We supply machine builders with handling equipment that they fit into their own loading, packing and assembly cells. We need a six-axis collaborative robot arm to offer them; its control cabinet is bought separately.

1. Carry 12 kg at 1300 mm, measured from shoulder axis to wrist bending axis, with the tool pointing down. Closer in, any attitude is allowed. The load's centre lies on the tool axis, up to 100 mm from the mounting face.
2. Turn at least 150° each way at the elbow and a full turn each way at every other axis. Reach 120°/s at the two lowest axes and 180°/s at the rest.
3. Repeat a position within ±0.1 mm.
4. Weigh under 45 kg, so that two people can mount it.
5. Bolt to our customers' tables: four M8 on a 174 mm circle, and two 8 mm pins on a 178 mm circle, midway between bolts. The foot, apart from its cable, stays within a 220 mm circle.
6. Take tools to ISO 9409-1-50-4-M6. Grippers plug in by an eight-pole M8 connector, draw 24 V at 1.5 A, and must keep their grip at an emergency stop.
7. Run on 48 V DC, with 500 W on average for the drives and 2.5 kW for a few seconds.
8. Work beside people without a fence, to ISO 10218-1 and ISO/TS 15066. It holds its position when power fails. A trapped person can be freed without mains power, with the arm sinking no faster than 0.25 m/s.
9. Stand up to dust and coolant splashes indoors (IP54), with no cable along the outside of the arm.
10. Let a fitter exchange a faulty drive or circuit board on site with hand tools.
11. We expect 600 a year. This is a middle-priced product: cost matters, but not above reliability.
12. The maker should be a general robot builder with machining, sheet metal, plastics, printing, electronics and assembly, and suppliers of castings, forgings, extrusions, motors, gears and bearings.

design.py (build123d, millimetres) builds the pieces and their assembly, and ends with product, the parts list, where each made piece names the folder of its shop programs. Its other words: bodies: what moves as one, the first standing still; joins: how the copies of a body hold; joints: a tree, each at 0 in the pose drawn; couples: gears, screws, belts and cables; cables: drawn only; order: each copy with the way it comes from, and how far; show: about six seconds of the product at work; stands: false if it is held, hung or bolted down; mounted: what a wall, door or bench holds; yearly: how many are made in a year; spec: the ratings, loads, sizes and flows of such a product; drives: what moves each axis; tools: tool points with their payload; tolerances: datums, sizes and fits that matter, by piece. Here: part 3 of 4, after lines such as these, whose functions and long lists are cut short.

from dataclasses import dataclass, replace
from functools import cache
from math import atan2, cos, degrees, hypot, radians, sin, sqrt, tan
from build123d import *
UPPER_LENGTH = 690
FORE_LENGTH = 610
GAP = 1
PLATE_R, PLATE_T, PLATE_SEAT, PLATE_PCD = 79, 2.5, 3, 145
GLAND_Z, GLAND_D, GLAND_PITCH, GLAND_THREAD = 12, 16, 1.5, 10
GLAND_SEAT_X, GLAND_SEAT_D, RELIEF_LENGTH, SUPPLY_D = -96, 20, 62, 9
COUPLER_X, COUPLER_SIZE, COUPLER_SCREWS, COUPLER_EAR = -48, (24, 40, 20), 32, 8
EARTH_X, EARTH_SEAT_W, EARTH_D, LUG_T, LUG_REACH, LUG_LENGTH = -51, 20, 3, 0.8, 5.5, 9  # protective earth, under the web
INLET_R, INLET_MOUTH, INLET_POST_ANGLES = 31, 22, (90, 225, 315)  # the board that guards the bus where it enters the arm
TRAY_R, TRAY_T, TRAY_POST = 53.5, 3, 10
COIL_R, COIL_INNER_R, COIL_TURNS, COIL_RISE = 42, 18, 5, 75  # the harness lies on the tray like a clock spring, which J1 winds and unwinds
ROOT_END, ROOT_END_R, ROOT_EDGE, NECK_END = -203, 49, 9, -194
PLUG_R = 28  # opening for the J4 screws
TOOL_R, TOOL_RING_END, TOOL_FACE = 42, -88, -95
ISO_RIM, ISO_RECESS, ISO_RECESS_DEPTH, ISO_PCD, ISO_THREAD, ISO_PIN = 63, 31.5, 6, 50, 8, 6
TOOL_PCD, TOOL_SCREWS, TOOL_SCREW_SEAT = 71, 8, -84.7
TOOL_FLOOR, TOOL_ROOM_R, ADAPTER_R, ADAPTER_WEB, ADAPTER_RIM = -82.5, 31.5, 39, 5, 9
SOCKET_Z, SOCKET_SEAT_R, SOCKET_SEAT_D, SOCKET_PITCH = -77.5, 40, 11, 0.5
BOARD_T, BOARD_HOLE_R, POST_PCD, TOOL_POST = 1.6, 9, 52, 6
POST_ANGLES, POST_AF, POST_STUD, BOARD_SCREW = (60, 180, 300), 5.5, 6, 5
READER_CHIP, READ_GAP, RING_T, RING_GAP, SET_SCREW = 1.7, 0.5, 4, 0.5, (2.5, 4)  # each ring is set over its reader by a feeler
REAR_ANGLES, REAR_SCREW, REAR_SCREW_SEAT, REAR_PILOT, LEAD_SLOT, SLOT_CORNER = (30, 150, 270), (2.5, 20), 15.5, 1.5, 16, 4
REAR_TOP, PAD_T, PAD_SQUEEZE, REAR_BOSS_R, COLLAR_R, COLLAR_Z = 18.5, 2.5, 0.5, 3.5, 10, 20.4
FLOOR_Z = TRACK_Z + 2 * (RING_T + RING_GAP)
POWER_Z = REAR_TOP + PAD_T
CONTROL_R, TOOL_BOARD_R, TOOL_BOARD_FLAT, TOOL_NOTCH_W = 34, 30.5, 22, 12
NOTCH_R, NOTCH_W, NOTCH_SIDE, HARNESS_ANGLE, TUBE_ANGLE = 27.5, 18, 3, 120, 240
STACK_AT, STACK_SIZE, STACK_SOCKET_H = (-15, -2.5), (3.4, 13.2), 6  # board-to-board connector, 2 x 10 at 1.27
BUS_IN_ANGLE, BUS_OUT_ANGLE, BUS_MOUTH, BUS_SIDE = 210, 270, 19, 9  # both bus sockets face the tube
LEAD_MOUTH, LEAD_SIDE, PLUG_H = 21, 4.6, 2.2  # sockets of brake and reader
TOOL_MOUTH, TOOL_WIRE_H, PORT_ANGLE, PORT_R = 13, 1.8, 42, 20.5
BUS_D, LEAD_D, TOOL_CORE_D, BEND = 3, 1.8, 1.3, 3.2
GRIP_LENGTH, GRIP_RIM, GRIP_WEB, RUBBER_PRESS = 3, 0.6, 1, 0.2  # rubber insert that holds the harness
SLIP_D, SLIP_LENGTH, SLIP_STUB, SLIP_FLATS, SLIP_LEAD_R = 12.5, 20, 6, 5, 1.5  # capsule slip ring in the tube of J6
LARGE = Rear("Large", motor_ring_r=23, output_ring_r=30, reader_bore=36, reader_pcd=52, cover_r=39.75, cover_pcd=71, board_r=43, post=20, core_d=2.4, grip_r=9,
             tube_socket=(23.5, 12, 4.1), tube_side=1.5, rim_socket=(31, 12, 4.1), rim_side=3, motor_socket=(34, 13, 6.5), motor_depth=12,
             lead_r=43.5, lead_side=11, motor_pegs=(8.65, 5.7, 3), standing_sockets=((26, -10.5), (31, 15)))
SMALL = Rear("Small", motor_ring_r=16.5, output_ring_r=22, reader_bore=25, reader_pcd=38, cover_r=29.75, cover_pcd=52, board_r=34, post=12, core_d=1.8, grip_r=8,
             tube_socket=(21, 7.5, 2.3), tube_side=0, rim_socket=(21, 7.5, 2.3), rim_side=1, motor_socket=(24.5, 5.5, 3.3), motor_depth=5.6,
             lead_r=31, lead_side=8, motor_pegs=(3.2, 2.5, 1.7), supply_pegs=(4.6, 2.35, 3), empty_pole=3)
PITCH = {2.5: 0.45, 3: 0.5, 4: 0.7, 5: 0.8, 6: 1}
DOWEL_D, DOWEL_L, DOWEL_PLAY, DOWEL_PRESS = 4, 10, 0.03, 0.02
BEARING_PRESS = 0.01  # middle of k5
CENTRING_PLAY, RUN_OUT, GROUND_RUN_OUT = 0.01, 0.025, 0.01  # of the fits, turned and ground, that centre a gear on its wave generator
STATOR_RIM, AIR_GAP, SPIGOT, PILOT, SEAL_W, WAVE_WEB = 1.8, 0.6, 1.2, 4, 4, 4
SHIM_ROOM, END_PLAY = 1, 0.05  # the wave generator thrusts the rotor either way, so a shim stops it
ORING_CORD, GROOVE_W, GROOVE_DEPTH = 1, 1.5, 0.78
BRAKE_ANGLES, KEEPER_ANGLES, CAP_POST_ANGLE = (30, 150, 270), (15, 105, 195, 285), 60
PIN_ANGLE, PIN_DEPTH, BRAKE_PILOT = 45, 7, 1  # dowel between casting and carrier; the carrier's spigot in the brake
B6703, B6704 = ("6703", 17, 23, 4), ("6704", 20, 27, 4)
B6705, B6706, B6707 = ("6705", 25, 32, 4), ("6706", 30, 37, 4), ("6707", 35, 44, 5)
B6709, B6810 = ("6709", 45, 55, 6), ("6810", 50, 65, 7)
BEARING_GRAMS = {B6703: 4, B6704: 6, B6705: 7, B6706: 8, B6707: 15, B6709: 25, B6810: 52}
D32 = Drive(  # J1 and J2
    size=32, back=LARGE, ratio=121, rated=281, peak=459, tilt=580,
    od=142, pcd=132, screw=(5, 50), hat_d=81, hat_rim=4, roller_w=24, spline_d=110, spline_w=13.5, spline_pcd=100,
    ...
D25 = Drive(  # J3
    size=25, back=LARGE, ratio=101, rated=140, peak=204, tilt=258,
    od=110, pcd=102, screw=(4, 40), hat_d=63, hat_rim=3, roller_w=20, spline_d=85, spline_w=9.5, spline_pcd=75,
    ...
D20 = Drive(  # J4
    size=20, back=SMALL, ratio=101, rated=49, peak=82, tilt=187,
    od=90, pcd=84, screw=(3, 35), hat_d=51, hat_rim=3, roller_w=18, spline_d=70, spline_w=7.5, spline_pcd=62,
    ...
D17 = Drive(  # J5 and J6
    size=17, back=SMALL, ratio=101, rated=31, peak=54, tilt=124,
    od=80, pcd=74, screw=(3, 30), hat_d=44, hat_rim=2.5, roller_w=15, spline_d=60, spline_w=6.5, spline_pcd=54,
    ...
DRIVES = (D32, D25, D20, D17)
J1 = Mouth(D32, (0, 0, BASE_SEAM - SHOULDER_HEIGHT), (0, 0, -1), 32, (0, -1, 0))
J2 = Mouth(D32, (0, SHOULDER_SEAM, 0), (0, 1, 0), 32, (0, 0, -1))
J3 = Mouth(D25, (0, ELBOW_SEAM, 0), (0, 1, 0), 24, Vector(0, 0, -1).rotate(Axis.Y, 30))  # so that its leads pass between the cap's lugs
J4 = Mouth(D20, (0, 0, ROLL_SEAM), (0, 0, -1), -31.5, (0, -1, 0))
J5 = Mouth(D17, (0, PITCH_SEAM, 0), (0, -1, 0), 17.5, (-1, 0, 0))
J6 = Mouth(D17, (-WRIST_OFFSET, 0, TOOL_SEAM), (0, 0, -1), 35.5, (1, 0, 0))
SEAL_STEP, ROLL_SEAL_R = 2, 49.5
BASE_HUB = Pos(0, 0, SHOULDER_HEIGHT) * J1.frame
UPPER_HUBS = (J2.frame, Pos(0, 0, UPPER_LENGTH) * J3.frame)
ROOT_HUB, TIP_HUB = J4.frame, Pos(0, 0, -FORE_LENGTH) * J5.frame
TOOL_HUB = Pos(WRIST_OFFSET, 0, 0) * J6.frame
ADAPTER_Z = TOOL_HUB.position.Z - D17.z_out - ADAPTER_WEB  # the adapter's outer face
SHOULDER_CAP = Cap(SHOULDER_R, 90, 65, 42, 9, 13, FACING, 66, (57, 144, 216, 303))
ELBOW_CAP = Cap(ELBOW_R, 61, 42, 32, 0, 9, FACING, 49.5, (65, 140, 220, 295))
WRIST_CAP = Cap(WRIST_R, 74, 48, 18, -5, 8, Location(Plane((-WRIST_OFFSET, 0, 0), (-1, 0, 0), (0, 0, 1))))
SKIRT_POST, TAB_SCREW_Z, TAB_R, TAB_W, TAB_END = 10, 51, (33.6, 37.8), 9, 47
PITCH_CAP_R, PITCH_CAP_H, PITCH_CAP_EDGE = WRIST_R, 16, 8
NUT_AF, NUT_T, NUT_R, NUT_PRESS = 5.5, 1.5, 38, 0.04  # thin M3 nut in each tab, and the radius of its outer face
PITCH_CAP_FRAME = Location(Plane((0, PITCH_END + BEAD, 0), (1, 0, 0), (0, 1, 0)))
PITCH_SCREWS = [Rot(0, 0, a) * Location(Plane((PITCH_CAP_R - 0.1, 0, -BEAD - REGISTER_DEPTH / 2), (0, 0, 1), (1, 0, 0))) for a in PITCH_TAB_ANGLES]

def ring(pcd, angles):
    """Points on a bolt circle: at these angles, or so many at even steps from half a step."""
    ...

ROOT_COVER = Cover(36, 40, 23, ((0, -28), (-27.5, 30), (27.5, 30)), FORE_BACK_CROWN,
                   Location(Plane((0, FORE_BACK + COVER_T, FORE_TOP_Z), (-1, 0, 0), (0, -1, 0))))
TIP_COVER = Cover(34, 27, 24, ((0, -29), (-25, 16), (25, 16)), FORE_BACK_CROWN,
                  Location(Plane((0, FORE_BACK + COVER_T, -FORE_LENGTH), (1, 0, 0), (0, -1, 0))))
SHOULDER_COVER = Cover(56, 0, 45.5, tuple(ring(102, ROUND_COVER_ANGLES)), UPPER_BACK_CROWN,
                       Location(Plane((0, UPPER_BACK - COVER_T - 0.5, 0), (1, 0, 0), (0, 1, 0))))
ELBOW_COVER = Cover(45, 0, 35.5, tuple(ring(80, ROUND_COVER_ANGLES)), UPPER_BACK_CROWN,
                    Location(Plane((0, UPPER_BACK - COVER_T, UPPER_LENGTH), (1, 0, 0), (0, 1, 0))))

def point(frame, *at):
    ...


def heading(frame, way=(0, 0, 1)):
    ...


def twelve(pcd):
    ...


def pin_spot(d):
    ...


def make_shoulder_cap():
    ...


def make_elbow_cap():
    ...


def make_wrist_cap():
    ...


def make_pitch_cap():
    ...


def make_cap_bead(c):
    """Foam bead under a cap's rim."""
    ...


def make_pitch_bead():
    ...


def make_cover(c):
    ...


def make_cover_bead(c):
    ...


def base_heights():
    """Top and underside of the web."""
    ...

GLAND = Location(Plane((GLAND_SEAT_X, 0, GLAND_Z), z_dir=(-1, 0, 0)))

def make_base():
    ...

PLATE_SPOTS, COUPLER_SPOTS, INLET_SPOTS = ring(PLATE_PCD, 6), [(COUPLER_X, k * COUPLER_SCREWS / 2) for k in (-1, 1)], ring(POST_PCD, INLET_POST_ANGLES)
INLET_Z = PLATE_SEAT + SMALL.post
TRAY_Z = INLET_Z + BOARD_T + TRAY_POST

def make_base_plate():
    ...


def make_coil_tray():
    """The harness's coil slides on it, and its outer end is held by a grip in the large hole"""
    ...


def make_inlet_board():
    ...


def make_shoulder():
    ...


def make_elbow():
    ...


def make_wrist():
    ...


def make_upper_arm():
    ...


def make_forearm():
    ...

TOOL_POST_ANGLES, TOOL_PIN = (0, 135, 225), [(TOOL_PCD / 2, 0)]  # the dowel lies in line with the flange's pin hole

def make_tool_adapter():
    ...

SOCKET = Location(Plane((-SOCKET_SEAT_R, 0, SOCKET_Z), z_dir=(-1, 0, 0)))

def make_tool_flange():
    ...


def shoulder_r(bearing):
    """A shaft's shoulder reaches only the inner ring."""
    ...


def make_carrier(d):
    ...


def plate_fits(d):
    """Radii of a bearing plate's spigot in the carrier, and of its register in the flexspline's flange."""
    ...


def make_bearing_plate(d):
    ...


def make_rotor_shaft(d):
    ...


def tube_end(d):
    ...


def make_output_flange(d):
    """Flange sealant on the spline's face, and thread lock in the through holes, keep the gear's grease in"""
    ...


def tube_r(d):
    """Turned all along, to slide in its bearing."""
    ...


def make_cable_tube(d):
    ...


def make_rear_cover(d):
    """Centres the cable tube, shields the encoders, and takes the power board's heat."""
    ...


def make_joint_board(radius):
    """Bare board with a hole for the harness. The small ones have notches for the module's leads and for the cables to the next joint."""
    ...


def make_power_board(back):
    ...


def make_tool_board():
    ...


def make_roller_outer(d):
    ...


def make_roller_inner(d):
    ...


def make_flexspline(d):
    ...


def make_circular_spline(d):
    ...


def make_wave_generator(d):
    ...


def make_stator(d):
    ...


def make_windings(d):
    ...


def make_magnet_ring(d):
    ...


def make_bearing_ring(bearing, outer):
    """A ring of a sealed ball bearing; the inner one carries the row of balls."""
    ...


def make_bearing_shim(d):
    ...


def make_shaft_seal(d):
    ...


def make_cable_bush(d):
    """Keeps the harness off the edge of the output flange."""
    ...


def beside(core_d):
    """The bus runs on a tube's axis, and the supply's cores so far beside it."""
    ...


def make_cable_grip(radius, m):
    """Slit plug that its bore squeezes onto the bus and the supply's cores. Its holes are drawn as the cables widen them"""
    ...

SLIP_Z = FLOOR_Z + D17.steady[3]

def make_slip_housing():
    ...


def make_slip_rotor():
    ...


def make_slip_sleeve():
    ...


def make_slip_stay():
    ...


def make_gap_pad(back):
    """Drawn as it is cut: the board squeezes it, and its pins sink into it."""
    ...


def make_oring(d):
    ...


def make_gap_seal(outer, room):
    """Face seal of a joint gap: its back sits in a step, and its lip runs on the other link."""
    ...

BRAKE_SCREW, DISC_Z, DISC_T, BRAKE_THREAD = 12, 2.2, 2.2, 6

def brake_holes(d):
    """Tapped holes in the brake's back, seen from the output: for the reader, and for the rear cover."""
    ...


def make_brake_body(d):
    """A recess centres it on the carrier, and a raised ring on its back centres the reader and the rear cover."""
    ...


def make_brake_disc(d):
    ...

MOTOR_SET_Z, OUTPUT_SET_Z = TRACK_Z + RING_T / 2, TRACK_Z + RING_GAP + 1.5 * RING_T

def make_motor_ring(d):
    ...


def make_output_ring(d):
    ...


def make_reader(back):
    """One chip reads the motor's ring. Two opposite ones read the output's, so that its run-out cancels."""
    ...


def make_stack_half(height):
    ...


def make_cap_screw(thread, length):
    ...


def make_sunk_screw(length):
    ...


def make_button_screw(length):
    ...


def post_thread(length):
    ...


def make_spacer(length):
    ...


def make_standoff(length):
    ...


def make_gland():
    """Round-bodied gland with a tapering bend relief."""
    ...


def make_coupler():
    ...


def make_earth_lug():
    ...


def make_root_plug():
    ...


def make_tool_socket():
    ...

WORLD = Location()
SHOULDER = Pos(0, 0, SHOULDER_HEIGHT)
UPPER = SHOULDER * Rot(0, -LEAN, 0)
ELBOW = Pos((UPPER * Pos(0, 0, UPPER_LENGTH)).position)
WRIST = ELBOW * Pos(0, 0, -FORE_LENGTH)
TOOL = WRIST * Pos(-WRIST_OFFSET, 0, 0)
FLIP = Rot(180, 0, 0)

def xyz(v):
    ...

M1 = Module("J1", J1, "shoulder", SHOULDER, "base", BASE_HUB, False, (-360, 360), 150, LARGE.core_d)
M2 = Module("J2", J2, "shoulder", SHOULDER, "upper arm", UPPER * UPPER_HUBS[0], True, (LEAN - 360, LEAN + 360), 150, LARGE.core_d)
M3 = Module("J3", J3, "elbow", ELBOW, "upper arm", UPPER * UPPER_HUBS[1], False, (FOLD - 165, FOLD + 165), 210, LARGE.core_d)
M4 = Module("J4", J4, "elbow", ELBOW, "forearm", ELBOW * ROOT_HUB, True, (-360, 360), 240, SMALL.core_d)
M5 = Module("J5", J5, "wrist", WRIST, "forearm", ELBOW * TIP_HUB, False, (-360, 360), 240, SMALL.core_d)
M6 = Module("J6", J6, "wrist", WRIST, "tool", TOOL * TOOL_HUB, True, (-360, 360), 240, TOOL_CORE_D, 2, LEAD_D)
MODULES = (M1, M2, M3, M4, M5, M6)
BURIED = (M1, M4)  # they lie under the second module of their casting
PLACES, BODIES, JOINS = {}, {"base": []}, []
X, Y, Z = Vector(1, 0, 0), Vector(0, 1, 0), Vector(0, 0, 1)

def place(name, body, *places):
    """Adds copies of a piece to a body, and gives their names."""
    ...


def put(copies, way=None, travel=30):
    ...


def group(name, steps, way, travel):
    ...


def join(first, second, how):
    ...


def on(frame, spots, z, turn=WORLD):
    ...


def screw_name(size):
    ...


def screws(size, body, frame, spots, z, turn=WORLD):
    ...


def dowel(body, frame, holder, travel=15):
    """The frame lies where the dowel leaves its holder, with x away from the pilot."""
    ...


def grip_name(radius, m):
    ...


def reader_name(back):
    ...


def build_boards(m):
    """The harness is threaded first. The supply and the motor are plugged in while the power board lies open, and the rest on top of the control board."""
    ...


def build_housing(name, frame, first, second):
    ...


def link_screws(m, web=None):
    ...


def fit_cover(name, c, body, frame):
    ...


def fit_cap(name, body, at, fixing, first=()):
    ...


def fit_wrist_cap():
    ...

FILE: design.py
def fit_pitch_cap():
    at = WRIST * PITCH_CAP_FRAME
    nut = lambda screw: lambda cap: put(join(place("Thin nut", "wrist", at * screw * Pos(0, 0, NUT_R - NUT_T - PITCH_CAP_R + 0.1)), cap, "press"), -Y, 15)
    return [*fit_cap("Pitch", "wrist", at, (), [nut(screw) for screw in PITCH_SCREWS]),
            *[put(place("Sunk screw", "wrist", at * screw), heading(at * screw), 12) for screw in PITCH_SCREWS]]


EARTH = Pos(EARTH_X, 0, base_heights()[1]) * Rot(0, 180, 0)
TRAY_TOP = TRAY_Z + TRAY_T


def close_base():
    """The harness is coiled on the tray and plugged in before the plate goes up."""
    plate_at, tray = Pos(0, 0, PLATE_SEAT - PLATE_T), place("Coil tray", "base", Pos(0, 0, TRAY_Z))
    sunk = lambda name, spots: put(place(name, "base", *on(plate_at, spots, 0, FLIP)), -Z, 20)
    return [put(place("Earth lug", "base", EARTH), -Z, 60), put(place("Earth screw", "base", EARTH * Pos(0, 0, LUG_T)), -Z, 60),
            put(place("Cable gland", "base", GLAND), -X, 20),
            *group("base plate", [put(place("Base plate", "base", plate_at)), put(place("Coupler", "base", Pos(COUPLER_X, 0, PLATE_SEAT)), Z, 20),
                                  sunk("Coupler screw", COUPLER_SPOTS),
                                  put(place("Standoff", "base", *on(WORLD, INLET_SPOTS, INLET_Z, FLIP)), Z, 20), sunk("Sunk screw", INLET_SPOTS),
                                  put(place("Inlet board", "base", Pos(0, 0, INLET_Z)), Z, 20),
                                  put(place("Spacer", "base", *on(WORLD, INLET_SPOTS, INLET_Z + BOARD_T)), Z, 20),
                                  put(tray, Z, 20), put(place("Sunk screw", "base", *on(WORLD, INLET_SPOTS, TRAY_TOP)), Z, 20),
                                  put(join(place(grip_name(LARGE.grip_r, M1), "base", Pos(COIL_R, 0, TRAY_TOP)), tray, "press"), Z, 15)], -Z, 45),
            sunk("Sunk screw", PLATE_SPOTS)]


TOOL_BOARD = TOOL * Pos(0, 0, ADAPTER_Z - TOOL_POST) * FLIP
SLIP_RING = M6.rear * Pos(0, 0, SLIP_Z) * Rot(0, 0, TUBE_ANGLE)


def fit_slip_ring():
    """From the cap's end, with its leads hanging through the tube."""
    sleeve = join(place("Slip ring sleeve", "tool", SLIP_RING), M6.parts["Cable tube"], "press")
    unit = join(place("Slip ring housing", "tool", SLIP_RING), sleeve, "press") + place("Slip ring rotor", "wrist", SLIP_RING)
    return group("slip ring", [put(sleeve), put(unit, Z, 25)], Z, 50)


def fit_tool():
    """The socket's lead is long enough to be plugged in while the flange is held beside the board."""
    spots, adapter = ring(POST_PCD, TOOL_POST_ANGLES), place("Tool adapter", "tool", TOOL)
    grip = place(grip_name(D17.tube[1] / 2, M6), "tool", M6.hub * Pos(0, 0, D17.z_out + PILOT - 0.4) * Rot(0, 0, 270))
    return [put(join(grip, M6.parts["Output flange"], "press"), -Z, 15),
            *group("tool adapter", [put(adapter), dowel("tool", TOOL * Pos(*TOOL_PIN[0], ADAPTER_Z) * FLIP, adapter)], -Z, 25), link_screws(M6, ADAPTER_WEB),
            put(place("Short standoff", "tool", *on(TOOL_BOARD, spots, -TOOL_POST)), -Z, 15),
            put(place("Tool board", "tool", TOOL_BOARD), -Z, 10), put(place("Board screw", "tool", *on(TOOL_BOARD, spots, BOARD_T)), -Z, 15),
            *group("tool flange", [put(place("Tool flange", "tool", TOOL)), put(place("Tool socket", "tool", TOOL * SOCKET), -X, 20)], -Z, 30),
            screws((3, 20), "tool", TOOL, ring(TOOL_PCD, TOOL_SCREWS), TOOL_SCREW_SEAT, FLIP)]


def build_forearm():
    casting = place("Forearm", "forearm", ELBOW)
    seal = place("Gap seal 20", "forearm", M4.hub * Pos(0, 0, J4.deep + GAP + SEAL_STEP) * FLIP)
    return [put(casting), put(join(seal, casting, "press"), Z, 10)]

ORDER = [
    put(place("Base", "base", WORLD)),
    *group("shoulder", build_housing("shoulder", SHOULDER, M1, M2), Z, 60), link_screws(M1), *close_base(),
    put(place("Upper arm", "upper arm", UPPER), Y, 60), link_screws(M2),
    *group("elbow", build_housing("elbow", ELBOW, M3, M4), -Y, 50), link_screws(M3),
    *group("forearm", build_forearm(), -Z, 100), link_screws(M4),
    *group("wrist", build_housing("wrist", WRIST, M5, M6), Y, 40), link_screws(M5),
    *fit_slip_ring(), *fit_tool(),
    *[step for m in MODULES if m not in BURIED for step in build_boards(m)],
    *fit_cover("Shoulder cover", SHOULDER_COVER, "upper arm", UPPER), *fit_cover("Elbow cover", ELBOW_COVER, "upper arm", UPPER),
    *fit_cover("Forearm root cover", ROOT_COVER, "forearm", ELBOW), *fit_cover("Forearm tip cover", TIP_COVER, "forearm", ELBOW),
    put(join(place("Root plug", "forearm", ELBOW * Pos(0, 0, ROOT_END)), ["Forearm-1"], "snap"), -Z, 15),
    *fit_cap("Shoulder", "shoulder", SHOULDER * SHOULDER_CAP.frame, SHOULDER_CAP.screws),
    *fit_cap("Elbow", "elbow", ELBOW * ELBOW_CAP.frame, ELBOW_CAP.screws),
    *fit_pitch_cap(),
    *fit_wrist_cap()]


# ================================================================ cables
def cable(d, finish, corners):
    """A cable along straight runs from corner to corner, each (body, point), bent at BEND diameters."""
    bodies, points = zip(*corners)
    ways = [(b - a).normalized() for a, b in zip(points, points[1:])]
    through = [(bodies[0], points[0], ways[0])]
    for body, corner, before, after in zip(bodies[1:], points[1:], ways, ways[1:]):
        half, middle = radians(before.get_angle(after)) / 2, (before + after).normalized()
        if half < 0.03:
            through.append((body, corner, middle))
            continue
        leg, bulge = BEND * d * tan(half), BEND * d * (1 / cos(half) - 1)
        if (corner - before * leg - through[-1][1]).length > 1:
            through.append((body, corner - before * leg, before))
        through += [(body, corner + (after - before).normalized() * bulge, middle)] * (half > 0.5) + [(body, corner + after * leg, after)]
    if (points[-1] - through[-1][1]).length < 1:
        through.pop()
    through.append((bodies[-1], points[-1], ways[-1]))
    return {"d": d, "finish": finish, "through": [[body, xyz(at), xyz(way)] for body, at, way in through]}


def behind(m, angle, *corners):
    """Corners at the boards of a module: (radius, side, height) along a direction."""
    return [(m.housing, point(m.rear * Rot(0, 0, angle), *c)) for c in corners]


def within(body, frame, *corners):
    return [(body, point(frame, *c)) for c in corners]


def plugged(m, angle, socket, d, side=0):
    """From a socket on a power board's rim, straight through its plug, to the corner of the first bend."""
    mouth, plug, height = socket
    z = POWER_Z + BOARD_T + height
    return behind(m, angle, (mouth, side, z), (mouth + plug + BEND * d, side, z))


def bus_socket(m, by_tube, start=0):
    """From the middle of a control board to its inlet or its outlet: the inlet always takes the cable that comes from the base."""
    angle = BUS_IN_ANGLE if by_tube != m.carries_link else BUS_OUT_ANGLE
    return behind(m, TUBE_ANGLE, (start, 0, m.back.bus_z)) + behind(m, angle, (BUS_MOUTH, 0, m.back.bus_z))


def through_joint(m, bus):
    """From the rear end of a module's tube, through the grip, to its socket. At J6 the leads come out of the slip ring's rotor."""
    r, start = (SLIP_LEAD_R * (-1 if bus else 1), COLLAR_Z) if m is M6 else (beside(m.core_d) * (not bus), 0)
    mouth, _, height = m.back.tube_socket
    z = POWER_Z + BOARD_T + height
    return behind(m, TUBE_ANGLE, (r, 0, start)) + (bus_socket(m, True, r) if bus else behind(m, TUBE_ANGLE, (r, 0, z), (mouth, m.back.tube_side, z)))


def coil(start, height, end):
    """Up out of the tray's grip, inward in a flat spiral at this height, and up J1's tube in a last, narrowing turn."""
    arch = BEND * BUS_D
    lead = degrees(arch / start.X)
    spot = lambda angle, r, z: Vector(r, 0, z).rotate(Axis.Z, angle)
    fade = lambda share: cos(radians(90 * min(share, 1))) ** 2

    def arched(t):
        return spot(lead * (1 - cos(radians(90 * t))), start.X, start.Z + arch * sin(radians(90 * t)))

    def flat(t):
        raised = fade(3 * COIL_TURNS * t)
        return spot(lead + (360 * COIL_TURNS - lead) * t, COIL_R - (COIL_R - COIL_INNER_R) * t + (start.X - COIL_R) * raised, height + (start.Z + arch - height) * raised)

    def rising(t):
        return spot(360 * t, COIL_INNER_R * fade(t), height + COIL_RISE * t * t) + Vector(end.X, end.Y).rotate(Axis.Z, 360 * (t - 1)) * (1 - fade(t))

    steps = [(way, k / count) for way, count in ((arched, 3), (flat, 12 * COIL_TURNS), (rising, 12)) for k in range(1, count + 1)]
    return [["base", xyz(way(t)), xyz((way(t) - way(t - 0.0001)).normalized())] for way, t in steps[:-1]]


def base_harness(d, finish, bus):
    """From the coupler, or the inlet board, to J1. Between its two grips it is 1.2 m long, so a whole turn of J1 is 300 degrees a metre, and four fifths
    of that only bends the coil, between radii of 17 and 43 mm. In the coil the three cores stand on the bus, laced into an upright band."""
    x, z = (INLET_MOUTH, INLET_Z + BOARD_T + PLUG_H) if bus else (COUPLER_X + COUPLER_SIZE[0] / 2, PLATE_SEAT + COUPLER_SIZE[2] / 4)
    r, height = COIL_R + beside(d) * (not bus), TRAY_TOP + GRIP_RIM + (d / 2 if bus else BUS_D + M1.cores * d / 2)
    start, top = Vector(r, 0, TRAY_TOP + GRIP_RIM), through_joint(M1, bus)
    end = Vector(top[0][1].X, top[0][1].Y, height + COIL_RISE)
    below, above = cable(d, finish, within("base", WORLD, (x, 0, z), (r, 0, z), start)), cable(d, finish, [("base", end), *top])
    return below | {"through": below["through"] + coil(start, height, end) + above["through"]}


def tube_cables():
    """Supply and bus side by side: base to J1, J2 to J3, J4 to J5, J6 to the tool. Both are loose, fine-stranded cores. Nothing holds them between
    two rear covers, so the whole run through a link shares the twist of its joints. J1 has its coil, and J6 its slip ring, whose leads don't twist."""
    cables = []
    for bus, finish in ((False, "red rubber"), (True, "green rubber")):
        thick, thin, tool = (m.bus_d if bus else m.core_d for m in (M1, M4, M6))
        s = beside(thick) * (not bus)
        cables.append(base_harness(thick, finish, bus))
        upper = within("upper arm", UPPER, (s, 146, 0), (s, 146, UPPER_LENGTH))
        cables.append(cable(thick, finish, through_joint(M2, bus)[::-1] + upper + through_joint(M3, bus)))
        s = beside(thin) * (not bus)
        fore = within("forearm", ELBOW, (s, 0, -191.5), (s, -68, -191.5), (s, -68, -440), (s, -80.3, -540), (s, -80.3, -FORE_LENGTH))
        cables.append(cable(thin, finish, through_joint(M4, bus)[::-1] + fore + through_joint(M5, bus)))
        s, z = beside(tool) * (not bus), BOARD_T + TOOL_WIRE_H
        end = within("tool", TOOL_BOARD, (0, -s, -20), (0, -s, z), (0, TOOL_MOUTH * (1 if bus else -1), z))
        cables.append(cable(tool, finish, through_joint(M6, bus)))
        cables.append(cable(tool, finish, within("tool", SLIP_RING, (s, 0, -SLIP_LENGTH), (s, 0, -SLIP_LENGTH - 10)) + end))
    return cables


def housing_cables():
    """From board to board inside the shoulder, the elbow and the wrist. The bus crosses each control board to its socket."""
    rim = lambda m, d: plugged(m, HARNESS_ANGLE, m.back.rim_socket, d, m.back.core_side)
    across = lambda m, r=CONTROL_R: behind(m, HARNESS_ANGLE, (r, BUS_SIDE * r / CONTROL_R, m.back.bus_z)) + bus_socket(m, False)
    large, small = LARGE.core_d, SMALL.core_d
    rise = behind(M1, HARNESS_ANGLE, (sum(LARGE.rim_socket[:2]) + BEND * large, LARGE.core_side, LARGE.control_z))
    loop = behind(M4, HARNESS_ANGLE, (40, SMALL.core_side, POWER_Z + BOARD_T + SMALL.rim_socket[2])) + [(M3.housing, rim(M3, small)[1][1] - Y * 19)]
    down = lambda m, side, z: behind(m, HARNESS_ANGLE, (CONTROL_R + 0.3, side, z))
    cables = [cable(large, "red rubber", rim(M1, large) + rise + rim(M2, large)[::-1]),
              cable(small, "red rubber", rim(M4, small)[:1] + loop + rim(M3, small)[::-1]),
              cable(small, "red rubber", rim(M5, small) + down(M5, SMALL.core_side, 9) + down(M6, SMALL.core_side, 9) + rim(M6, small)[::-1]),
              cable(BUS_D, "green rubber", across(M5)[::-1] + down(M5, BUS_SIDE, 7) + down(M6, BUS_SIDE, 7) + across(M6))]
    for low, high in ((M1, M2), (M4, M3)):
        corner = point((low.rear * Rot(0, 0, HARNESS_ANGLE)).inverse() * high.rear, 0, 0, high.back.bus_z).X
        cables.append(cable(BUS_D, "green rubber", across(low, corner)[::-1] + across(high)))
    return cables


def module_leads(m):
    """Motor, brake and reader to the module's own boards."""
    d, back = m.drive, m.back
    mouth, plug, height = back.motor_socket
    out, z = mouth + plug + BEND * d.motor_core_d, POWER_Z + BOARD_T + height
    motor = behind(m, 0, (d.lead_r, 0, d.z_brake - d.z_stack + d.coil), (d.lead_r, 0, 3 - d.brake_t), (out, 0, 9), (out, 0, z), (mouth - back.motor_depth, 0, z))
    up = lambda k: [(back.lead_r, k * back.lead_side, 18), (back.lead_r, k * back.lead_side, back.bus_z), (LEAD_MOUTH, k * LEAD_SIDE, back.bus_z)]
    brake = behind(m, 0, (back.cover_r - 3, -5, 0), (back.cover_r - 3, -5, 4), (back.lead_r, -LEAD_SLOT / 2, 12), *up(-1))
    reader = behind(m, 0, (back.output_ring_r - 0.3, 3.5, 1.2), (back.lead_r, LEAD_SLOT / 2, 1.2), *up(1))
    return [cable(d.motor_core_d, "orange rubber", motor), cable(LEAD_D, "black rubber", brake), cable(LEAD_D, "grey rubber", reader)]


def tool_lead():
    """From the M8 socket, round the tool board, to a low plug on its far side."""
    z, end = BOARD_T + 1.1, point(Rot(0, 0, PORT_ANGLE), PORT_R, 0, 0)
    loop = [(x, y, z) for x, y in ring(2 * PORT_R + 1.4, (180, 150, 120, 90, PORT_ANGLE + 15))]
    return cable(LEAD_D, "black rubber", within("tool", TOOL_BOARD, (12 - SOCKET_SEAT_R, 0, z), *loop, (end.X, end.Y, z)))


CABLES = [
    cable(SUPPLY_D, "black rubber", within("base", WORLD, (-178, 0, GLAND_Z), (COUPLER_X - COUPLER_SIZE[0] / 2, 0, GLAND_Z))),
    cable(EARTH_D, "yellow rubber", within("base", EARTH, (LUG_REACH, 0, LUG_LENGTH - 3), (LUG_REACH, 0, EARTH.position.Z - PLATE_SEAT - COUPLER_SIZE[2]))),
    cable(BUS_D, "green rubber", within("base", Pos(0, 0, INLET_Z + BOARD_T + PLUG_H), (COUPLER_X + COUPLER_SIZE[0] / 2, 0, 0), (-INLET_MOUTH, 0, 0))),
    *tube_cables(), *housing_cables(), *[lead for m in MODULES for lead in module_leads(m)], tool_lead()]


# ================================================================ the pieces
NAVY, WHITE = "#22223f", "#f2f2f0"


def made(name, material, finish):
    return {name: {"folder": name.lower().replace(" ", "_"), "material": material, "finish": finish}}


def bought(name, what, material, finish, grams, threads=()):
    return {name: {"bought": what, "material": material, "finish": finish, "grams": grams} | ({"threads": threads} if threads else {})}


def thread(size, spots, start, end, male=False, pitch=None):
    return [{"male": male, "d": size, "pitch": pitch or PITCH[size], "from": xyz((x, y, start)), "to": xyz((x, y, end))} for x, y in spots]


def standoff(name, length, grams):
    threads = thread(3, [(0, 0)], -1.5 * PITCH[3], -POST_STUD, True) + thread(3, [(0, 0)], length, length - post_thread(length))
    return bought(name, f"male-female hexagon standoff M3 x {length} + 6, 5.5 across flats, brass", "brass", "brass", grams, threads)


def drive_pieces(d):
    n, rim, top = d.size, d.z_gear + d.hat_rim, d.z_ring + 0.5
    gear = f"strain wave reducer, {'high-torque ' * (n > 20)}hollow hat unit {n} with crossed roller bearing, {d.ratio - 1} to 1, {d.rated} N m"
    motor = f"frameless torque motor {d.stator_d} x {d.stack}, bore {d.rotor_bore}, {d.torque} N m lasting, {2.5 * d.torque:g} N m peak, {d.kt} N m/A, {d.rpm} rpm at 48 V"
    brake = f"spring-applied brake {d.brake_torque} N m, 24 V to open and 14 V to hold, bore {d.rear[1]}, {d.brake_d} x {d.brake_t}"
    reader, cover = brake_holes(d)
    set_thread = lambda z, outer, inner: [{"male": False, "d": SET_SCREW[0], "pitch": PITCH[SET_SCREW[0]], "from": [outer, 0, z], "to": [inner, 0, z]}]
    seal_r = ROLL_SEAL_R if d is D20 else next(m.mouth.seal_r for m in MODULES if m.drive is d)
    return {
        **made(f"Stator carrier {n}", "aluminium 6061-T6", "aluminium"),
        **made(f"Bearing plate {n}", "aluminium 6061-T6", "aluminium"),
        **made(f"Rotor shaft {n}", "alloy steel 42CrMo4", "ground steel"),
        **made(f"Output flange {n}", "aluminium 7075-T6", "aluminium"),
        **made(f"Cable tube {n}", "aluminium 6061-T6", "aluminium"),
        **made(f"Rear cover {n}", "aluminium 6061-T6", "aluminium"),
        **bought(f"Flexspline {n}", gear, "alloy steel", "grey steel", d.gear_grams[0]),
        **bought(f"Crossed roller outer ring {n}", gear, "bearing steel", "ground steel", d.gear_grams[1], thread(d.keeper[0], ring(d.pcd, KEEPER_ANGLES), rim, rim + 9)),
        **bought(f"Crossed roller inner ring {n}", gear, "bearing steel", "ground steel", d.gear_grams[2], thread(d.spline_screw[0], twelve(d.spline_pcd), top, top - 8)),
        **bought(f"Circular spline {n}", gear, "alloy steel", "grey steel", d.gear_grams[3]),
        **bought(f"Wave generator {n}", gear, "bearing steel", "bright steel", d.gear_grams[4]),
        **bought(f"Stator {n}", motor, "laminated silicon steel", "steel", d.motor_grams[0]),
        **bought(f"Windings {n}", motor, "copper, potted", "copper", d.motor_grams[1]),
        **bought(f"Magnet ring {n}", motor, "steel ring with neodymium magnets", "nickel", d.motor_grams[2]),
        **bought(f"Brake {n}", brake, "mild steel S235", "zinc steel", d.brake_grams[0],
                 thread(3, reader, d.z_brake, d.z_brake + BRAKE_THREAD) + thread(REAR_SCREW[0], cover, d.z_brake, d.z_brake + BRAKE_THREAD)),
        **bought(f"Brake disc {n}", brake, "steel disc with linings", "black linings", d.brake_grams[1]),
        **bought(f"Motor encoder ring {n}", f"magnetic encoder ring {2 * d.back.motor_ring_r:g} on a set-screw hub, bore {d.nose}, 17 bit", "aluminium with a magnetic track", "black",
                 round((d.back.motor_ring_r ** 2 - d.nose ** 2 / 4) / 28), set_thread(MOTOR_SET_Z, d.back.motor_ring_r, d.nose / 2)),
        **bought(f"Output encoder ring {n}", f"magnetic encoder ring {2 * d.back.output_ring_r} on a set-screw hub, bore {d.tube[0]}, 20 bit", "aluminium with a magnetic track", "black",
                 round(d.back.output_ring_r ** 2 / 24), set_thread(OUTPUT_SET_Z, d.back.output_ring_r, d.tube[0] / 2)),
        **bought(f"Bearing shim {n}", f"shim ring for a {d.rear[2]} bore, chosen at assembly for {END_PLAY} of end play", "mild steel S235", "bright steel", round(d.rear[2] / 30, 1)),
        **bought(f"Shaft seal {n}", f"rotary shaft seal {d.nose} x {d.seal_d} x {SEAL_W}, nbr", "rubber NBR", "black rubber", 2),
        **bought(f"Cable bush {n}", f"open cable bush for a {d.tube[1]} hole", "rubber EPDM", "black rubber", 0.5),
        **bought(f"Gap seal {n}", f"axial face seal {2 * seal_r:g} x 3, nbr", "rubber NBR", "black rubber", round(seal_r / 20)),
        f"O-ring {n}": {"bought": f"ORING {d.oring_d}x{ORING_CORD}", "material": "rubber NBR"}}


def bearing_pieces(kind):
    what = f"thin section ball bearing {kind[0]}-2RS, {kind[1]} x {kind[2]} x {kind[3]}, radial"
    return {k: v for which in ("inner", "outer") for k, v in bought(f"Bearing {kind[0]} {which} ring", what, "bearing steel", "ground steel", BEARING_GRAMS[kind] / 2).items()}


SCREW_SIZES = sorted({size for d in DRIVES for size in (d.screw, d.spline_screw, d.wave_screw, d.link_screw, d.keeper)} | {(3, BRAKE_SCREW), (3, 20), REAR_SCREW})
PIECES = {}
for entries in (
        # The castings are solution-treated and aged to T6 before they are machined.
        *[made(name, "aluminium A356", f"{NAVY} paint") for name in ("Base", "Shoulder housing", "Upper arm", "Elbow housing", "Forearm", "Wrist housing")],
        *[made(f"{name} cap", "PC-ABS", f"{WHITE} plastic") for name in ("Shoulder", "Elbow", "Wrist", "Pitch")],
        *[made(f"{name} cover", "PC-ABS", f"{NAVY} plastic") for name in ("Shoulder", "Elbow", "Forearm root", "Forearm tip")],
        made("Base plate", "aluminium 5052-H32", "aluminium"),
        made("Coil tray", "acetal (POM)", "white plastic"),
        made("Tool adapter", "aluminium 6061-T6", "aluminium"),
        made("Tool flange", "aluminium 6061-T6", "anodised aluminium"),
        *[made(f"{name} board", "FR4", "green") for name in ("Control", "Large power", "Small power", "Tool", "Inlet")],
        *[drive_pieces(d) for d in DRIVES],
        *[bearing_pieces(kind) for kind in BEARING_GRAMS],
        *[bought(reader_name(back), f"magnetic encoder reader {2 * back.output_ring_r} for two rings, absolute, SSI at logic level, 5 V", "FR4", "black plastic", grams)
          for back, grams in ((LARGE, 7), (SMALL, 4))],
        *[bought(f"{back.name} gap pad", f"thermal pad {2 * back.cover_r:g} x {PAD_T + PAD_SQUEEZE:g}, die-cut, self-adhesive, 5 W/m K, insulating", "soft silicone", "grey rubber", grams)
          for back, grams in ((LARGE, 38), (SMALL, 19))],
        bought("Stack header", "board-to-board pin header 2 x 10, 1.27 mm", "brass in nylon", "black plastic", 0.5),
        bought("Long stack header", f"board-to-board pin header 2 x 10, 1.27 mm, raised for boards {LARGE.post} apart", "brass in nylon", "black plastic", 0.9),
        bought("Stack socket", "board-to-board pin socket 2 x 10, 1.27 mm", "bronze in nylon", "black plastic", 0.5),
        *[bought(f"{name} cap seal", "polyurethane foam bead, dispensed in place", "foam", "black foam", 0.5) for name in ("Shoulder", "Elbow", "Wrist", "Pitch")],
        *[bought(f"{name} cover seal", "polyurethane foam bead, dispensed in place", "foam", "black foam", 0.2) for name in ("Shoulder", "Elbow", "Forearm root", "Forearm tip")],
        *[bought(grip_name(r, m), f"slit cable insert for a {2 * r:g} bore, for {m.cores} cores of {m.core_d:g} and one of {m.bus_d} mm", "rubber NBR", "black rubber", 0.8)
          for r, m in ((LARGE.grip_r, M1), (SMALL.grip_r, M4), (D17.tube[1] / 2, M6))],
        # Two rings carry 48 V, two its return, and two the tool's RS-485 pair.
        *[bought(f"Slip ring {part}", f"capsule slip ring {SLIP_D} x {SLIP_LENGTH}, 6 gold rings of 2 A, 240 V, 300 rpm, with leads", "gold contacts in PBT", "black plastic", grams)
          for part, grams in (("housing", 4), ("rotor", 1.5))],
        bought("Slip ring sleeve", f"sleeve grommet for a {D17.tube[1]} bore, {SLIP_D} inside", "rubber NBR", "black rubber", 1),
        bought("Slip ring stay", f"slit insert for a {2 * SMALL.grip_r} bore, for a shaft of {SLIP_STUB} with flats", "rubber NBR", "black rubber", 0.6),
        bought("Dowel", f"diamond dowel pin {DOWEL_D} m6 x {DOWEL_L}, hardened and ground", "tool steel", "ground steel", 0.9),
        bought("Earth lug", "right-angle ring terminal M3 with a toothed ring, for 2.5 mm2", "copper", "tin", 0.9),
        bought("Root plug", f"closing grommet for a {2 * PLUG_R} hole", "rubber EPDM", f"{NAVY} rubber", 8),
        bought("Cable gland", f"cable gland M{GLAND_D} x {GLAND_PITCH} with bend relief, for {SUPPLY_D} mm", "PA6", "black plastic", 9,
               thread(GLAND_D, [(0, 0)], 0, -GLAND_THREAD, True, GLAND_PITCH)),
        bought("Coupler", "shielded hybrid connector, 3 + PE at 48 V 40 A (60 A peak), and 14 poles and a shield pole for bus, stop and release lines", "PA6", "grey plastic", 28,
               thread(3, [(0, k * COUPLER_SCREWS / 2) for k in (-1, 1)], 0, COUPLER_EAR)),
        bought("Tool socket", "M8 panel socket, 8 poles, 30 V 1.5 A", "brass", "nickel", 5, thread(8, [(0, 0)], 0, -8, True, SOCKET_PITCH)),
        standoff("Standoff", SMALL.post, 2.7), standoff("Long standoff", LARGE.post, 4.5), standoff("Short standoff", TOOL_POST, 1.36), standoff("Skirt post", SKIRT_POST, 2.23),
        bought("Spacer", f"female-female hexagon spacer M3 x {TRAY_POST}, 5.5 across flats, brass", "brass", "brass", 1.7, thread(3, [(0, 0)], 0, TRAY_POST)),
        {screw_name(size): {"bought": f"ISO4762 M{size[0]}x{size[1]}", "finish": "blackened steel"} for size in SCREW_SIZES},
        # These small screws carry a nylon patch, which locks them and seals their holes
        {"Cap screw": {"bought": "ISO4762 M3x8"}, "Cover screw": {"bought": "ISO10642 M3x10"}, "Sunk screw": {"bought": "ISO10642 M3x8"},
         "Coupler screw": {"bought": "ISO10642 M3x10"}, "Board screw": {"bought": f"ISO7380 M3x{BOARD_SCREW}"}, "Earth screw": {"bought": f"ISO7380 M3x{BOARD_SCREW}"},
         "Set screw": {"bought": f"ISO4026 M{SET_SCREW[0]}x{SET_SCREW[1]}"}, "Insert": {"bought": "INSERT M3x4"}, "Thin nut": {"bought": "ISO4035 M3"}}):
    PIECES |= entries


def joint_axis(m):
    return xyz([abs(k) for k in m.out])


def hinges(m):
    on, moves = (m.housing, m.link) if m.carries_link else (m.link, m.housing)
    where = {"type": "hinge", "at": xyz(m.seat.position), "axis": joint_axis(m)}
    return [{"name": m.name, "on": on, "moves": moves, **where, "range": list(m.limits)}, {"name": m.rotor, "on": m.housing, "moves": m.rotor, **where}]


def gearing(m):
    """The flexspline is held, so the circular spline turns the same way as the wave generator."""
    driver = m.parts["Circular spline" if m.carries_link else "Flexspline"]
    return {"follows": m.rotor, "drive": m.name, "ratio": m.drive.ratio * (1 if m.carries_link else -1), "between": m.parts["Wave generator"] + driver, "unit": True}


def toleranced(datum, *fits, more=()):
    """The face that a piece seats on, and its fits: (radius, height, band), and the zone of its axis if that is held. The first fit centres the piece."""
    features = [{"at": xyz((r, 0, z)), "size": size, "ra": 0.8} | ({"position": zone[0]} if zone else {}) for r, z, size, *zone in fits]
    return {"general": "ISO 2768-mK", "datums": [xyz(datum), features[0]["at"]], "features": features + list(more)}


def pin_hole(frame, spots, z, d, position):
    return {"at": xyz(point(frame, *spots[0], z)), "d": d, "size": "H7", "position": position}


def drive_tolerances(d):
    """The wave generator has no coupling, so each fit between it and the gear's flange is cut in one chucking with its datum.
    With their play they leave it about 0.02 off the gear's axis, of the 0.03 that the gear allows."""
    rear, front, land = d.z_floor - d.rear[3] / 2, d.flange_t + d.front[3] / 2, d.od / 2 - 0.5
    (spigot, register), tight = plate_fits(d), BEARING_PRESS / 2
    carrier_pin = pin_hole(WORLD, pin_spot(d), d.flange_t / 2, DOWEL_D + DOWEL_PLAY, 0.05)
    link_pin = pin_hole(WORLD, [(d.link_pcd / 2, 0)], d.z_out - 2, DOWEL_D - DOWEL_PRESS, 0.05) | {"size": "H6"}
    return {f"Stator carrier {d.size}": toleranced((land, 0, d.flange_t), (d.stator_seat_r, d.flange_t - 1, "H6"), (d.rear[2] / 2, rear, "H6", RUN_OUT),
                                                   (d.carrier_d / 2 - 0.04, -d.throat / 2, "h7"), more=[carrier_pin]),
            f"Bearing plate {d.size}": toleranced((land, 0, d.flange_t), (d.front[2] / 2, front, "H6"), (spigot, d.flange_t - 0.5, "h6", RUN_OUT),
                                                  (register, d.z_gear + 0.5, "h6", RUN_OUT), more=[{"at": [land, 0, d.z_gear], "place": 0.02}]),
            f"Rotor shaft {d.size}": toleranced((shoulder_r(d.front) - 0.3, 0, d.flange_t), (d.front[1] / 2 + tight, front, "js5"), (d.rear[1] / 2 + tight, rear, "js5", GROUND_RUN_OUT),
                                                (d.nose / 2, d.z_wave + WAVE_WEB / 2, "h5", GROUND_RUN_OUT), (d.rotor_bore / 2 - 0.02, d.z_stack + d.stack / 2, "h7"),
                                                (d.nose / 2 - 0.02, d.z_brake - MOTOR_SET_Z, "h7"), more=[{"at": [d.nose / 2 + 1, 0, d.z_wave], "place": 0.05}]),
            f"Output flange {d.size}": toleranced((d.spline_d / 2 - 0.5, 0, d.z_spline), (d.register / 2 - 0.02, d.z_spline - SPIGOT / 2, "h7"),
                                                  (d.pilot_d / 2 - 0.02, d.z_out + PILOT / 2, "h7"), (d.tube[0] / 2 + 0.015, tube_end(d) - 2, "H7"),
                                                  more=[link_pin, {"at": [0, d.hub_d / 2 - 1, d.z_out], "place": 0.02}]),
            f"Rear cover {d.size}": toleranced((0, d.back.cover_r - 1, 0), (d.back.output_ring_r + REAR_PILOT + 0.02, REAR_PILOT, "H7"),
                                               ((d.steady[2] - BEARING_PRESS) / 2, FLOOR_Z + d.steady[3] / 2, "H7")),
            f"Cable tube {d.size}": toleranced((tube_r(d) - 1, 0, tube_end(d)), (tube_r(d), d.z_tube + 2, "h7"))}


def seat_features(m):
    """A housing's seat for its module, the carrier's fit, the dowel's hole and the step for the gap seal."""
    d = m.drive
    step = [{"at": xyz(point(m.frame, m.seal_r, 0, m.deep - SEAL_STEP / 2)), "size": "H9", "position": 0.1}] if m.deep > 0 else []
    return [{"at": xyz(point(m.frame, d.room - 0.5, 0, 0)), "place": 0.05},
            {"at": xyz(point(m.frame, d.carrier_d / 2, 0, -d.throat / 2)), "size": "H8", "position": 0.1, "ra": 1.6},
            pin_hole(m.seat, pin_spot(d), -PIN_DEPTH / 2, DOWEL_D - DOWEL_PRESS, 0.08) | {"size": "H6"}, *step]


def hub_features(d, frame):
    """A link's seat on an output, the pilot's fit and the dowel's hole."""
    return [{"at": xyz(point(frame, 0, d.hub_d / 2 - 1, d.z_out)), "place": 0.05},
            {"at": xyz(point(frame, d.pilot_d / 2, 0, d.z_out + PILOT / 2)), "size": "H7", "position": 0.1, "ra": 1.6},
            pin_hole(frame, [(d.link_pcd / 2, 0)], d.z_out + 2, DOWEL_D + DOWEL_PLAY, 0.08)]


def link_tolerances(first, second=()):
    """The first seat and its fit are the datums."""
    return {"general": "ISO 2768-mK", "datums": [first[0]["at"], first[1]["at"]], "features": [*first[1:], *second]}


TOLERANCES = {"Tool flange": toleranced((ISO_RIM / 2 - 1, 0, TOOL_FACE), (ISO_RECESS / 2, TOOL_FACE + 3, "H7"), (ISO_RIM / 2, TOOL_FACE + 3, "h8"),
                                        (ADAPTER_R, ADAPTER_Z + ADAPTER_RIM / 2, "H7", 0.05),
                                        more=[pin_hole(WORLD, [(ISO_PCD / 2, 0)], TOOL_FACE + 3, ISO_PIN, 0.05), pin_hole(WORLD, TOOL_PIN, ADAPTER_Z - 2, DOWEL_D + DOWEL_PLAY, 0.05)]),
              "Tool adapter": link_tolerances(hub_features(D17, TOOL_HUB), [{"at": [ADAPTER_R - 0.02, 0, ADAPTER_Z + ADAPTER_RIM / 2], "size": "h7", "position": RUN_OUT, "ra": 1.6},
                                                                            pin_hole(WORLD, TOOL_PIN, ADAPTER_Z + 2, DOWEL_D - DOWEL_PRESS, 0.05) | {"size": "H6"}]),
              "Base": link_tolerances(hub_features(D32, BASE_HUB)),
              "Upper arm": link_tolerances(hub_features(D32, UPPER_HUBS[0]), hub_features(D25, UPPER_HUBS[1])),
              "Forearm": link_tolerances(hub_features(D20, ROOT_HUB), hub_features(D17, TIP_HUB)),
              **{f"{name} housing": link_tolerances(seat_features(first), seat_features(second))
                 for name, first, second in (("Shoulder", J1, J2), ("Elbow", J3, J4), ("Wrist", J5, J6))},
              **{name: sizes for d in DRIVES for name, sizes in drive_tolerances(d).items()}}


def copies(name, piece):
    return [at * piece for at in PLACES[name]]


if __name__ == "__main__":
    assembly = Compound(children=[
        *copies("Base", make_base()),  # Base
        *copies("Shoulder housing", make_shoulder()),  # Shoulder housing
        *copies("Upper arm", make_upper_arm()),  # Upper arm
        *copies("Elbow housing", make_elbow()),  # Elbow housing
        *copies("Forearm", make_forearm()),  # Forearm
        *copies("Wrist housing", make_wrist()),  # Wrist housing
        *copies("Shoulder cap", make_shoulder_cap()),  # Shoulder cap
        *copies("Elbow cap", make_elbow_cap()),  # Elbow cap
        *copies("Wrist cap", make_wrist_cap()),  # Wrist cap
        *copies("Pitch cap", make_pitch_cap()),  # Pitch cap
        *copies("Shoulder cover", make_cover(SHOULDER_COVER)),  # Shoulder cover
        *copies("Elbow cover", make_cover(ELBOW_COVER)),  # Elbow cover
        *copies("Forearm root cover", make_cover(ROOT_COVER)),  # Forearm root cover
        *copies("Forearm tip cover", make_cover(TIP_COVER)),  # Forearm tip cover
        *copies("Base plate", make_base_plate()),  # Base plate
        *copies("Coil tray", make_coil_tray()),  # Coil tray
        *copies("Tool adapter", make_tool_adapter()),  # Tool adapter
        *copies("Tool flange", make_tool_flange()),  # Tool flange
        *copies("Control board", make_joint_board(CONTROL_R)),  # Control board
        *copies("Large power board", make_power_board(LARGE)),  # Large power board
        *copies("Small power board", make_power_board(SMALL)),  # Small power board
        *copies("Tool board", make_tool_board()),  # Tool board
        *copies("Inlet board", make_inlet_board()),  # Inlet board
        *copies("Stator carrier 32", make_carrier(D32)),  # Stator carrier 32
        *copies("Bearing plate 32", make_bearing_plate(D32)),  # Bearing plate 32
        *copies("Rotor shaft 32", make_rotor_shaft(D32)),  # Rotor shaft 32
        *copies("Output flange 32", make_output_flange(D32)),  # Output flange 32
        *copies("Cable tube 32", make_cable_tube(D32)),  # Cable tube 32
        *copies("Rear cover 32", make_rear_cover(D32)),  # Rear cover 32
        *copies("Flexspline 32", make_flexspline(D32)),  # Flexspline 32
        *copies("Crossed roller outer ring 32", make_roller_outer(D32)),  # Crossed roller outer ring 32
        *copies("Crossed roller inner ring 32", make_roller_inner(D32)),  # Crossed roller inner ring 32
        *copies("Circular spline 32", make_circular_spline(D32)),  # Circular spline 32
        *copies("Wave generator 32", make_wave_generator(D32)),  # Wave generator 32
        *copies("Stator 32", make_stator(D32)),  # Stator 32
        *copies("Windings 32", make_windings(D32)),  # Windings 32
        *copies("Magnet ring 32", make_magnet_ring(D32)),  # Magnet ring 32

        *copies("Brake 32", make_brake_body(D32)),  # Brake 32
        *copies("Brake disc 32", make_brake_disc(D32)),  # Brake disc 32
        *copies("Motor encoder ring 32", make_motor_ring(D32)),  # Motor encoder ring 32
        *copies("Output encoder ring 32", make_output_ring(D32)),  # Output encoder ring 32
        *copies("Bearing shim 32", make_bearing_shim(D32)),  # Bearing shim 32
        *copies("Shaft seal 32", make_shaft_seal(D32)),  # Shaft seal 32
        *copies("Cable bush 32", make_cable_bush(D32)),  # Cable bush 32
        *copies("Gap seal 32", make_gap_seal(J1.seal_r, J1.drive.room)),  # Gap seal 32
        *copies("O-ring 32", make_oring(D32)),  # O-ring 32
        *copies("Stator carrier 25", make_carrier(D25)),  # Stator carrier 25
        *copies("Bearing plate 25", make_bearing_plate(D25)),  # Bearing plate 25
        *copies("Rotor shaft 25", make_rotor_shaft(D25)),  # Rotor shaft 25
        *copies("Output flange 25", make_output_flange(D25)),  # Output flange 25
        *copies("Cable tube 25", make_cable_tube(D25)),  # Cable tube 25
        *copies("Rear cover 25", make_rear_cover(D25)),  # Rear cover 25
        *copies("Flexspline 25", make_flexspline(D25)),  # Flexspline 25
        *copies("Crossed roller outer ring 25", make_roller_outer(D25)),  # Crossed roller outer ring 25
        *copies("Crossed roller inner ring 25", make_roller_inner(D25)),  # Crossed roller inner ring 25
        *copies("Circular spline 25", make_circular_spline(D25)),  # Circular spline 25
        *copies("Wave generator 25", make_wave_generator(D25)),  # Wave generator 25
        *copies("Stator 25", make_stator(D25)),  # Stator 25
        *copies("Windings 25", make_windings(D25)),  # Windings 25
        *copies("Magnet ring 25", make_magnet_ring(D25)),  # Magnet ring 25
        *copies("Brake 25", make_brake_body(D25)),  # Brake 25
        *copies("Brake disc 25", make_brake_disc(D25)),  # Brake disc 25
        *copies("Motor encoder ring 25", make_motor_ring(D25)),  # Motor encoder ring 25
        *copies("Output encoder ring 25", make_output_ring(D25)),  # Output encoder ring 25
        *copies("Bearing shim 25", make_bearing_shim(D25)),  # Bearing shim 25
        *copies("Shaft seal 25", make_shaft_seal(D25)),  # Shaft seal 25
        *copies("Cable bush 25", make_cable_bush(D25)),  # Cable bush 25
        *copies("Gap seal 25", make_gap_seal(J3.seal_r, J3.drive.room)),  # Gap seal 25
        *copies("O-ring 25", make_oring(D25)),  # O-ring 25
        *copies("Stator carrier 20", make_carrier(D20)),  # Stator carrier 20
        *copies("Bearing plate 20", make_bearing_plate(D20)),  # Bearing plate 20
        *copies("Rotor shaft 20", make_rotor_shaft(D20)),  # Rotor shaft 20
        *copies("Output flange 20", make_output_flange(D20)),  # Output flange 20
        *copies("Cable tube 20", make_cable_tube(D20)),  # Cable tube 20
        *copies("Rear cover 20", make_rear_cover(D20)),  # Rear cover 20
        *copies("Flexspline 20", make_flexspline(D20)),  # Flexspline 20
        *copies("Crossed roller outer ring 20", make_roller_outer(D20)),  # Crossed roller outer ring 20
        *copies("Crossed roller inner ring 20", make_roller_inner(D20)),  # Crossed roller inner ring 20
        *copies("Circular spline 20", make_circular_spline(D20)),  # Circular spline 20
        *copies("Wave generator 20", make_wave_generator(D20)),  # Wave generator 20
        *copies("Stator 20", make_stator(D20)),  # Stator 20
        *copies("Windings 20", make_windings(D20)),  # Windings 20
        *copies("Magnet ring 20", make_magnet_ring(D20)),  # Magnet ring 20
        *copies("Brake 20", make_brake_body(D20)),  # Brake 20
        *copies("Brake disc 20", make_brake_disc(D20)),  # Brake disc 20
        *copies("Motor encoder ring 20", make_motor_ring(D20)),  # Motor encoder ring 20
        *copies("Output encoder ring 20", make_output_ring(D20)),  # Output encoder ring 20
        *copies("Bearing shim 20", make_bearing_shim(D20)),  # Bearing shim 20
        *copies("Shaft seal 20", make_shaft_seal(D20)),  # Shaft seal 20
        *copies("Cable bush 20", make_cable_bush(D20)),  # Cable bush 20
        *copies("Gap seal 20", make_gap_seal(ROLL_SEAL_R, J4.hub_room)),  # Gap seal 20
        *copies("O-ring 20", make_oring(D20)),  # O-ring 20
        *copies("Stator carrier 17", make_carrier(D17)),  # Stator carrier 17
        *copies("Bearing plate 17", make_bearing_plate(D17)),  # Bearing plate 17
        *copies("Rotor shaft 17", make_rotor_shaft(D17)),  # Rotor shaft 17
        *copies("Output flange 17", make_output_flange(D17)),  # Output flange 17
        *copies("Cable tube 17", make_cable_tube(D17)),  # Cable tube 17
        *copies("Rear cover 17", make_rear_cover(D17)),  # Rear cover 17
        *copies("Flexspline 17", make_flexspline(D17)),  # Flexspline 17
        *copies("Crossed roller outer ring 17", make_roller_outer(D17)),  # Crossed roller outer ring 17
        *copies("Crossed roller inner ring 17", make_roller_inner(D17)),  # Crossed roller inner ring 17
        *copies("Circular spline 17", make_circular_spline(D17)),  # Circular spline 17
        *copies("Wave generator 17", make_wave_generator(D17)),  # Wave generator 17
        *copies("Stator 17", make_stator(D17)),  # Stator 17
        *copies("Windings 17", make_windings(D17)),  # Windings 17
        *copies("Magnet ring 17", make_magnet_ring(D17)),  # Magnet ring 17
        *copies("Brake 17", make_brake_body(D17)),  # Brake 17
        *copies("Brake disc 17", make_brake_disc(D17)),  # Brake disc 17
        *copies("Motor encoder ring 17", make_motor_ring(D17)),  # Motor encoder ring 17
        *copies("Output encoder ring 17", make_output_ring(D17)),  # Output encoder ring 17
        *copies("Bearing shim 17", make_bearing_shim(D17)),  # Bearing shim 17
        *copies("Shaft seal 17", make_shaft_seal(D17)),  # Shaft seal 17
        *copies("Cable bush 17", make_cable_bush(D17)),  # Cable bush 17
        *copies("Gap seal 17", make_gap_seal(J5.seal_r, J5.drive.room)),  # Gap seal 17
        *copies("O-ring 17", make_oring(D17)),  # O-ring 17
        *copies("Bearing 6703 inner ring", make_bearing_ring(B6703, False)),  # Bearing 6703 inner ring
        *copies("Bearing 6703 outer ring", make_bearing_ring(B6703, True)),  # Bearing 6703 outer ring
        *copies("Bearing 6704 inner ring", make_bearing_ring(B6704, False)),  # Bearing 6704 inner ring
        *copies("Bearing 6704 outer ring", make_bearing_ring(B6704, True)),  # Bearing 6704 outer ring
        *copies("Bearing 6705 inner ring", make_bearing_ring(B6705, False)),  # Bearing 6705 inner ring
        *copies("Bearing 6705 outer ring", make_bearing_ring(B6705, True)),  # Bearing 6705 outer ring
        *copies("Bearing 6706 inner ring", make_bearing_ring(B6706, False)),  # Bearing 6706 inner ring
        *copies("Bearing 6706 outer ring", make_bearing_ring(B6706, True)),  # Bearing 6706 outer ring
        *copies("Bearing 6707 inner ring", make_bearing_ring(B6707, False)),  # Bearing 6707 inner ring
        *copies("Bearing 6707 outer ring", make_bearing_ring(B6707, True)),  # Bearing 6707 outer ring
        *copies("Bearing 6709 inner ring", make_bearing_ring(B6709, False)),  # Bearing 6709 inner ring
        *copies("Bearing 6709 outer ring", make_bearing_ring(B6709, True)),  # Bearing 6709 outer ring
        *copies("Bearing 6810 inner ring", make_bearing_ring(B6810, False)),  # Bearing 6810 inner ring
        *copies("Bearing 6810 outer ring", make_bearing_ring(B6810, True)),  # Bearing 6810 outer ring
        *copies("Encoder reader 60", make_reader(LARGE)),  # Encoder reader 60
        *copies("Encoder reader 44", make_reader(SMALL)),  # Encoder reader 44
        *copies("Large gap pad", make_gap_pad(LARGE)),  # Large gap pad
        *copies("Small gap pad", make_gap_pad(SMALL)),  # Small gap pad
        *copies("Stack header", make_stack_half(SMALL.post - STACK_SOCKET_H)),  # Stack header
        *copies("Long stack header", make_stack_half(LARGE.post - STACK_SOCKET_H)),  # Long stack header
        *copies("Stack socket", make_stack_half(STACK_SOCKET_H)),  # Stack socket
        *copies("Shoulder cap seal", make_cap_bead(SHOULDER_CAP)),  # Shoulder cap seal
        *copies("Elbow cap seal", make_cap_bead(ELBOW_CAP)),  # Elbow cap seal
        *copies("Wrist cap seal", make_cap_bead(WRIST_CAP)),  # Wrist cap seal
        *copies("Pitch cap seal", make_pitch_bead()),  # Pitch cap seal
        *copies("Shoulder cover seal", make_cover_bead(SHOULDER_COVER)),  # Shoulder cover seal
        *copies("Elbow cover seal", make_cover_bead(ELBOW_COVER)),  # Elbow cover seal
        *copies("Forearm root cover seal", make_cover_bead(ROOT_COVER)),  # Forearm root cover seal
        *copies("Forearm tip cover seal", make_cover_bead(TIP_COVER)),  # Forearm tip cover seal
        *copies("Cable grip 18x2.4", make_cable_grip(LARGE.grip_r, M1)),  # Cable grip 18x2.4
        *copies("Cable grip 16x1.8", make_cable_grip(SMALL.grip_r, M4)),  # Cable grip 16x1.8
        *copies("Cable grip 14x1.3", make_cable_grip(D17.tube[1] / 2, M6)),  # Cable grip 14x1.3
        *copies("Slip ring housing", make_slip_housing()),  # Slip ring housing
        *copies("Slip ring rotor", make_slip_rotor()),  # Slip ring rotor
        *copies("Slip ring sleeve", make_slip_sleeve()),  # Slip ring sleeve
        *copies("Slip ring stay", make_slip_stay()),  # Slip ring stay
        *copies("Earth lug", make_earth_lug()),  # Earth lug
        *copies("Root plug", make_root_plug()),  # Root plug
        *copies("Cable gland", make_gland()),  # Cable gland
        *copies("Coupler", make_coupler()),  # Coupler
        *copies("Tool socket", make_tool_socket()),  # Tool socket
        *copies("Standoff", make_standoff(SMALL.post)),  # Standoff
        *copies("Long standoff", make_standoff(LARGE.post)),  # Long standoff
        *copies("Spacer", make_spacer(TRAY_POST)),  # Spacer
        *copies("Short standoff", make_standoff(TOOL_POST)),  # Short standoff
        *copies("Skirt post", make_standoff(SKIRT_POST)),  # Skirt post
        *copies("Screw M2.5x8, thread lock", make_cap_screw(2.5, 8)),  # Screw M2.5x8, thread lock
        *copies("Screw M2.5x12, thread lock", make_cap_screw(2.5, 12)),  # Screw M2.5x12, thread lock
        *copies("Screw M2.5x20, thread lock", make_cap_screw(2.5, 20)),  # Screw M2.5x20, thread lock
        *copies("Screw M3x10, thread lock", make_cap_screw(3, 10)),  # Screw M3x10, thread lock
        *copies("Screw M3x12, thread lock", make_cap_screw(3, 12)),  # Screw M3x12, thread lock
        *copies("Screw M3x16, thread lock", make_cap_screw(3, 16)),  # Screw M3x16, thread lock
        *copies("Screw M3x20, thread lock", make_cap_screw(3, 20)),  # Screw M3x20, thread lock
        *copies("Screw M3x30, thread lock", make_cap_screw(3, 30)),  # Screw M3x30, thread lock
        *copies("Screw M3x35, thread lock", make_cap_screw(3, 35)),  # Screw M3x35, thread lock
        *copies("Screw M4x10, thread lock", make_cap_screw(4, 10)),  # Screw M4x10, thread lock
        *copies("Screw M4x12, thread lock", make_cap_screw(4, 12)),  # Screw M4x12, thread lock
        *copies("Screw M4x20, thread lock", make_cap_screw(4, 20)),  # Screw M4x20, thread lock
        *copies("Screw M4x40, thread lock", make_cap_screw(4, 40)),  # Screw M4x40, thread lock
        *copies("Screw M5x16, thread lock", make_cap_screw(5, 16)),  # Screw M5x16, thread lock
        *copies("Screw M5x25, thread lock", make_cap_screw(5, 25)),  # Screw M5x25, thread lock
        *copies("Screw M5x50, thread lock", make_cap_screw(5, 50)),  # Screw M5x50, thread lock
        *copies("Screw M6x20, thread lock", make_cap_screw(6, 20)),  # Screw M6x20, thread lock
        *copies("Cap screw", make_cap_screw(3, 8)),  # Cap screw
        *copies("Cover screw", make_sunk_screw(10)),  # Cover screw
        *copies("Sunk screw", make_sunk_screw(8)),  # Sunk screw
        *copies("Coupler screw", make_sunk_screw(10)),  # Coupler screw
        *copies("Board screw", make_button_screw(BOARD_SCREW)),  # Board screw
        *copies("Earth screw", make_button_screw(BOARD_SCREW)),  # Earth screw
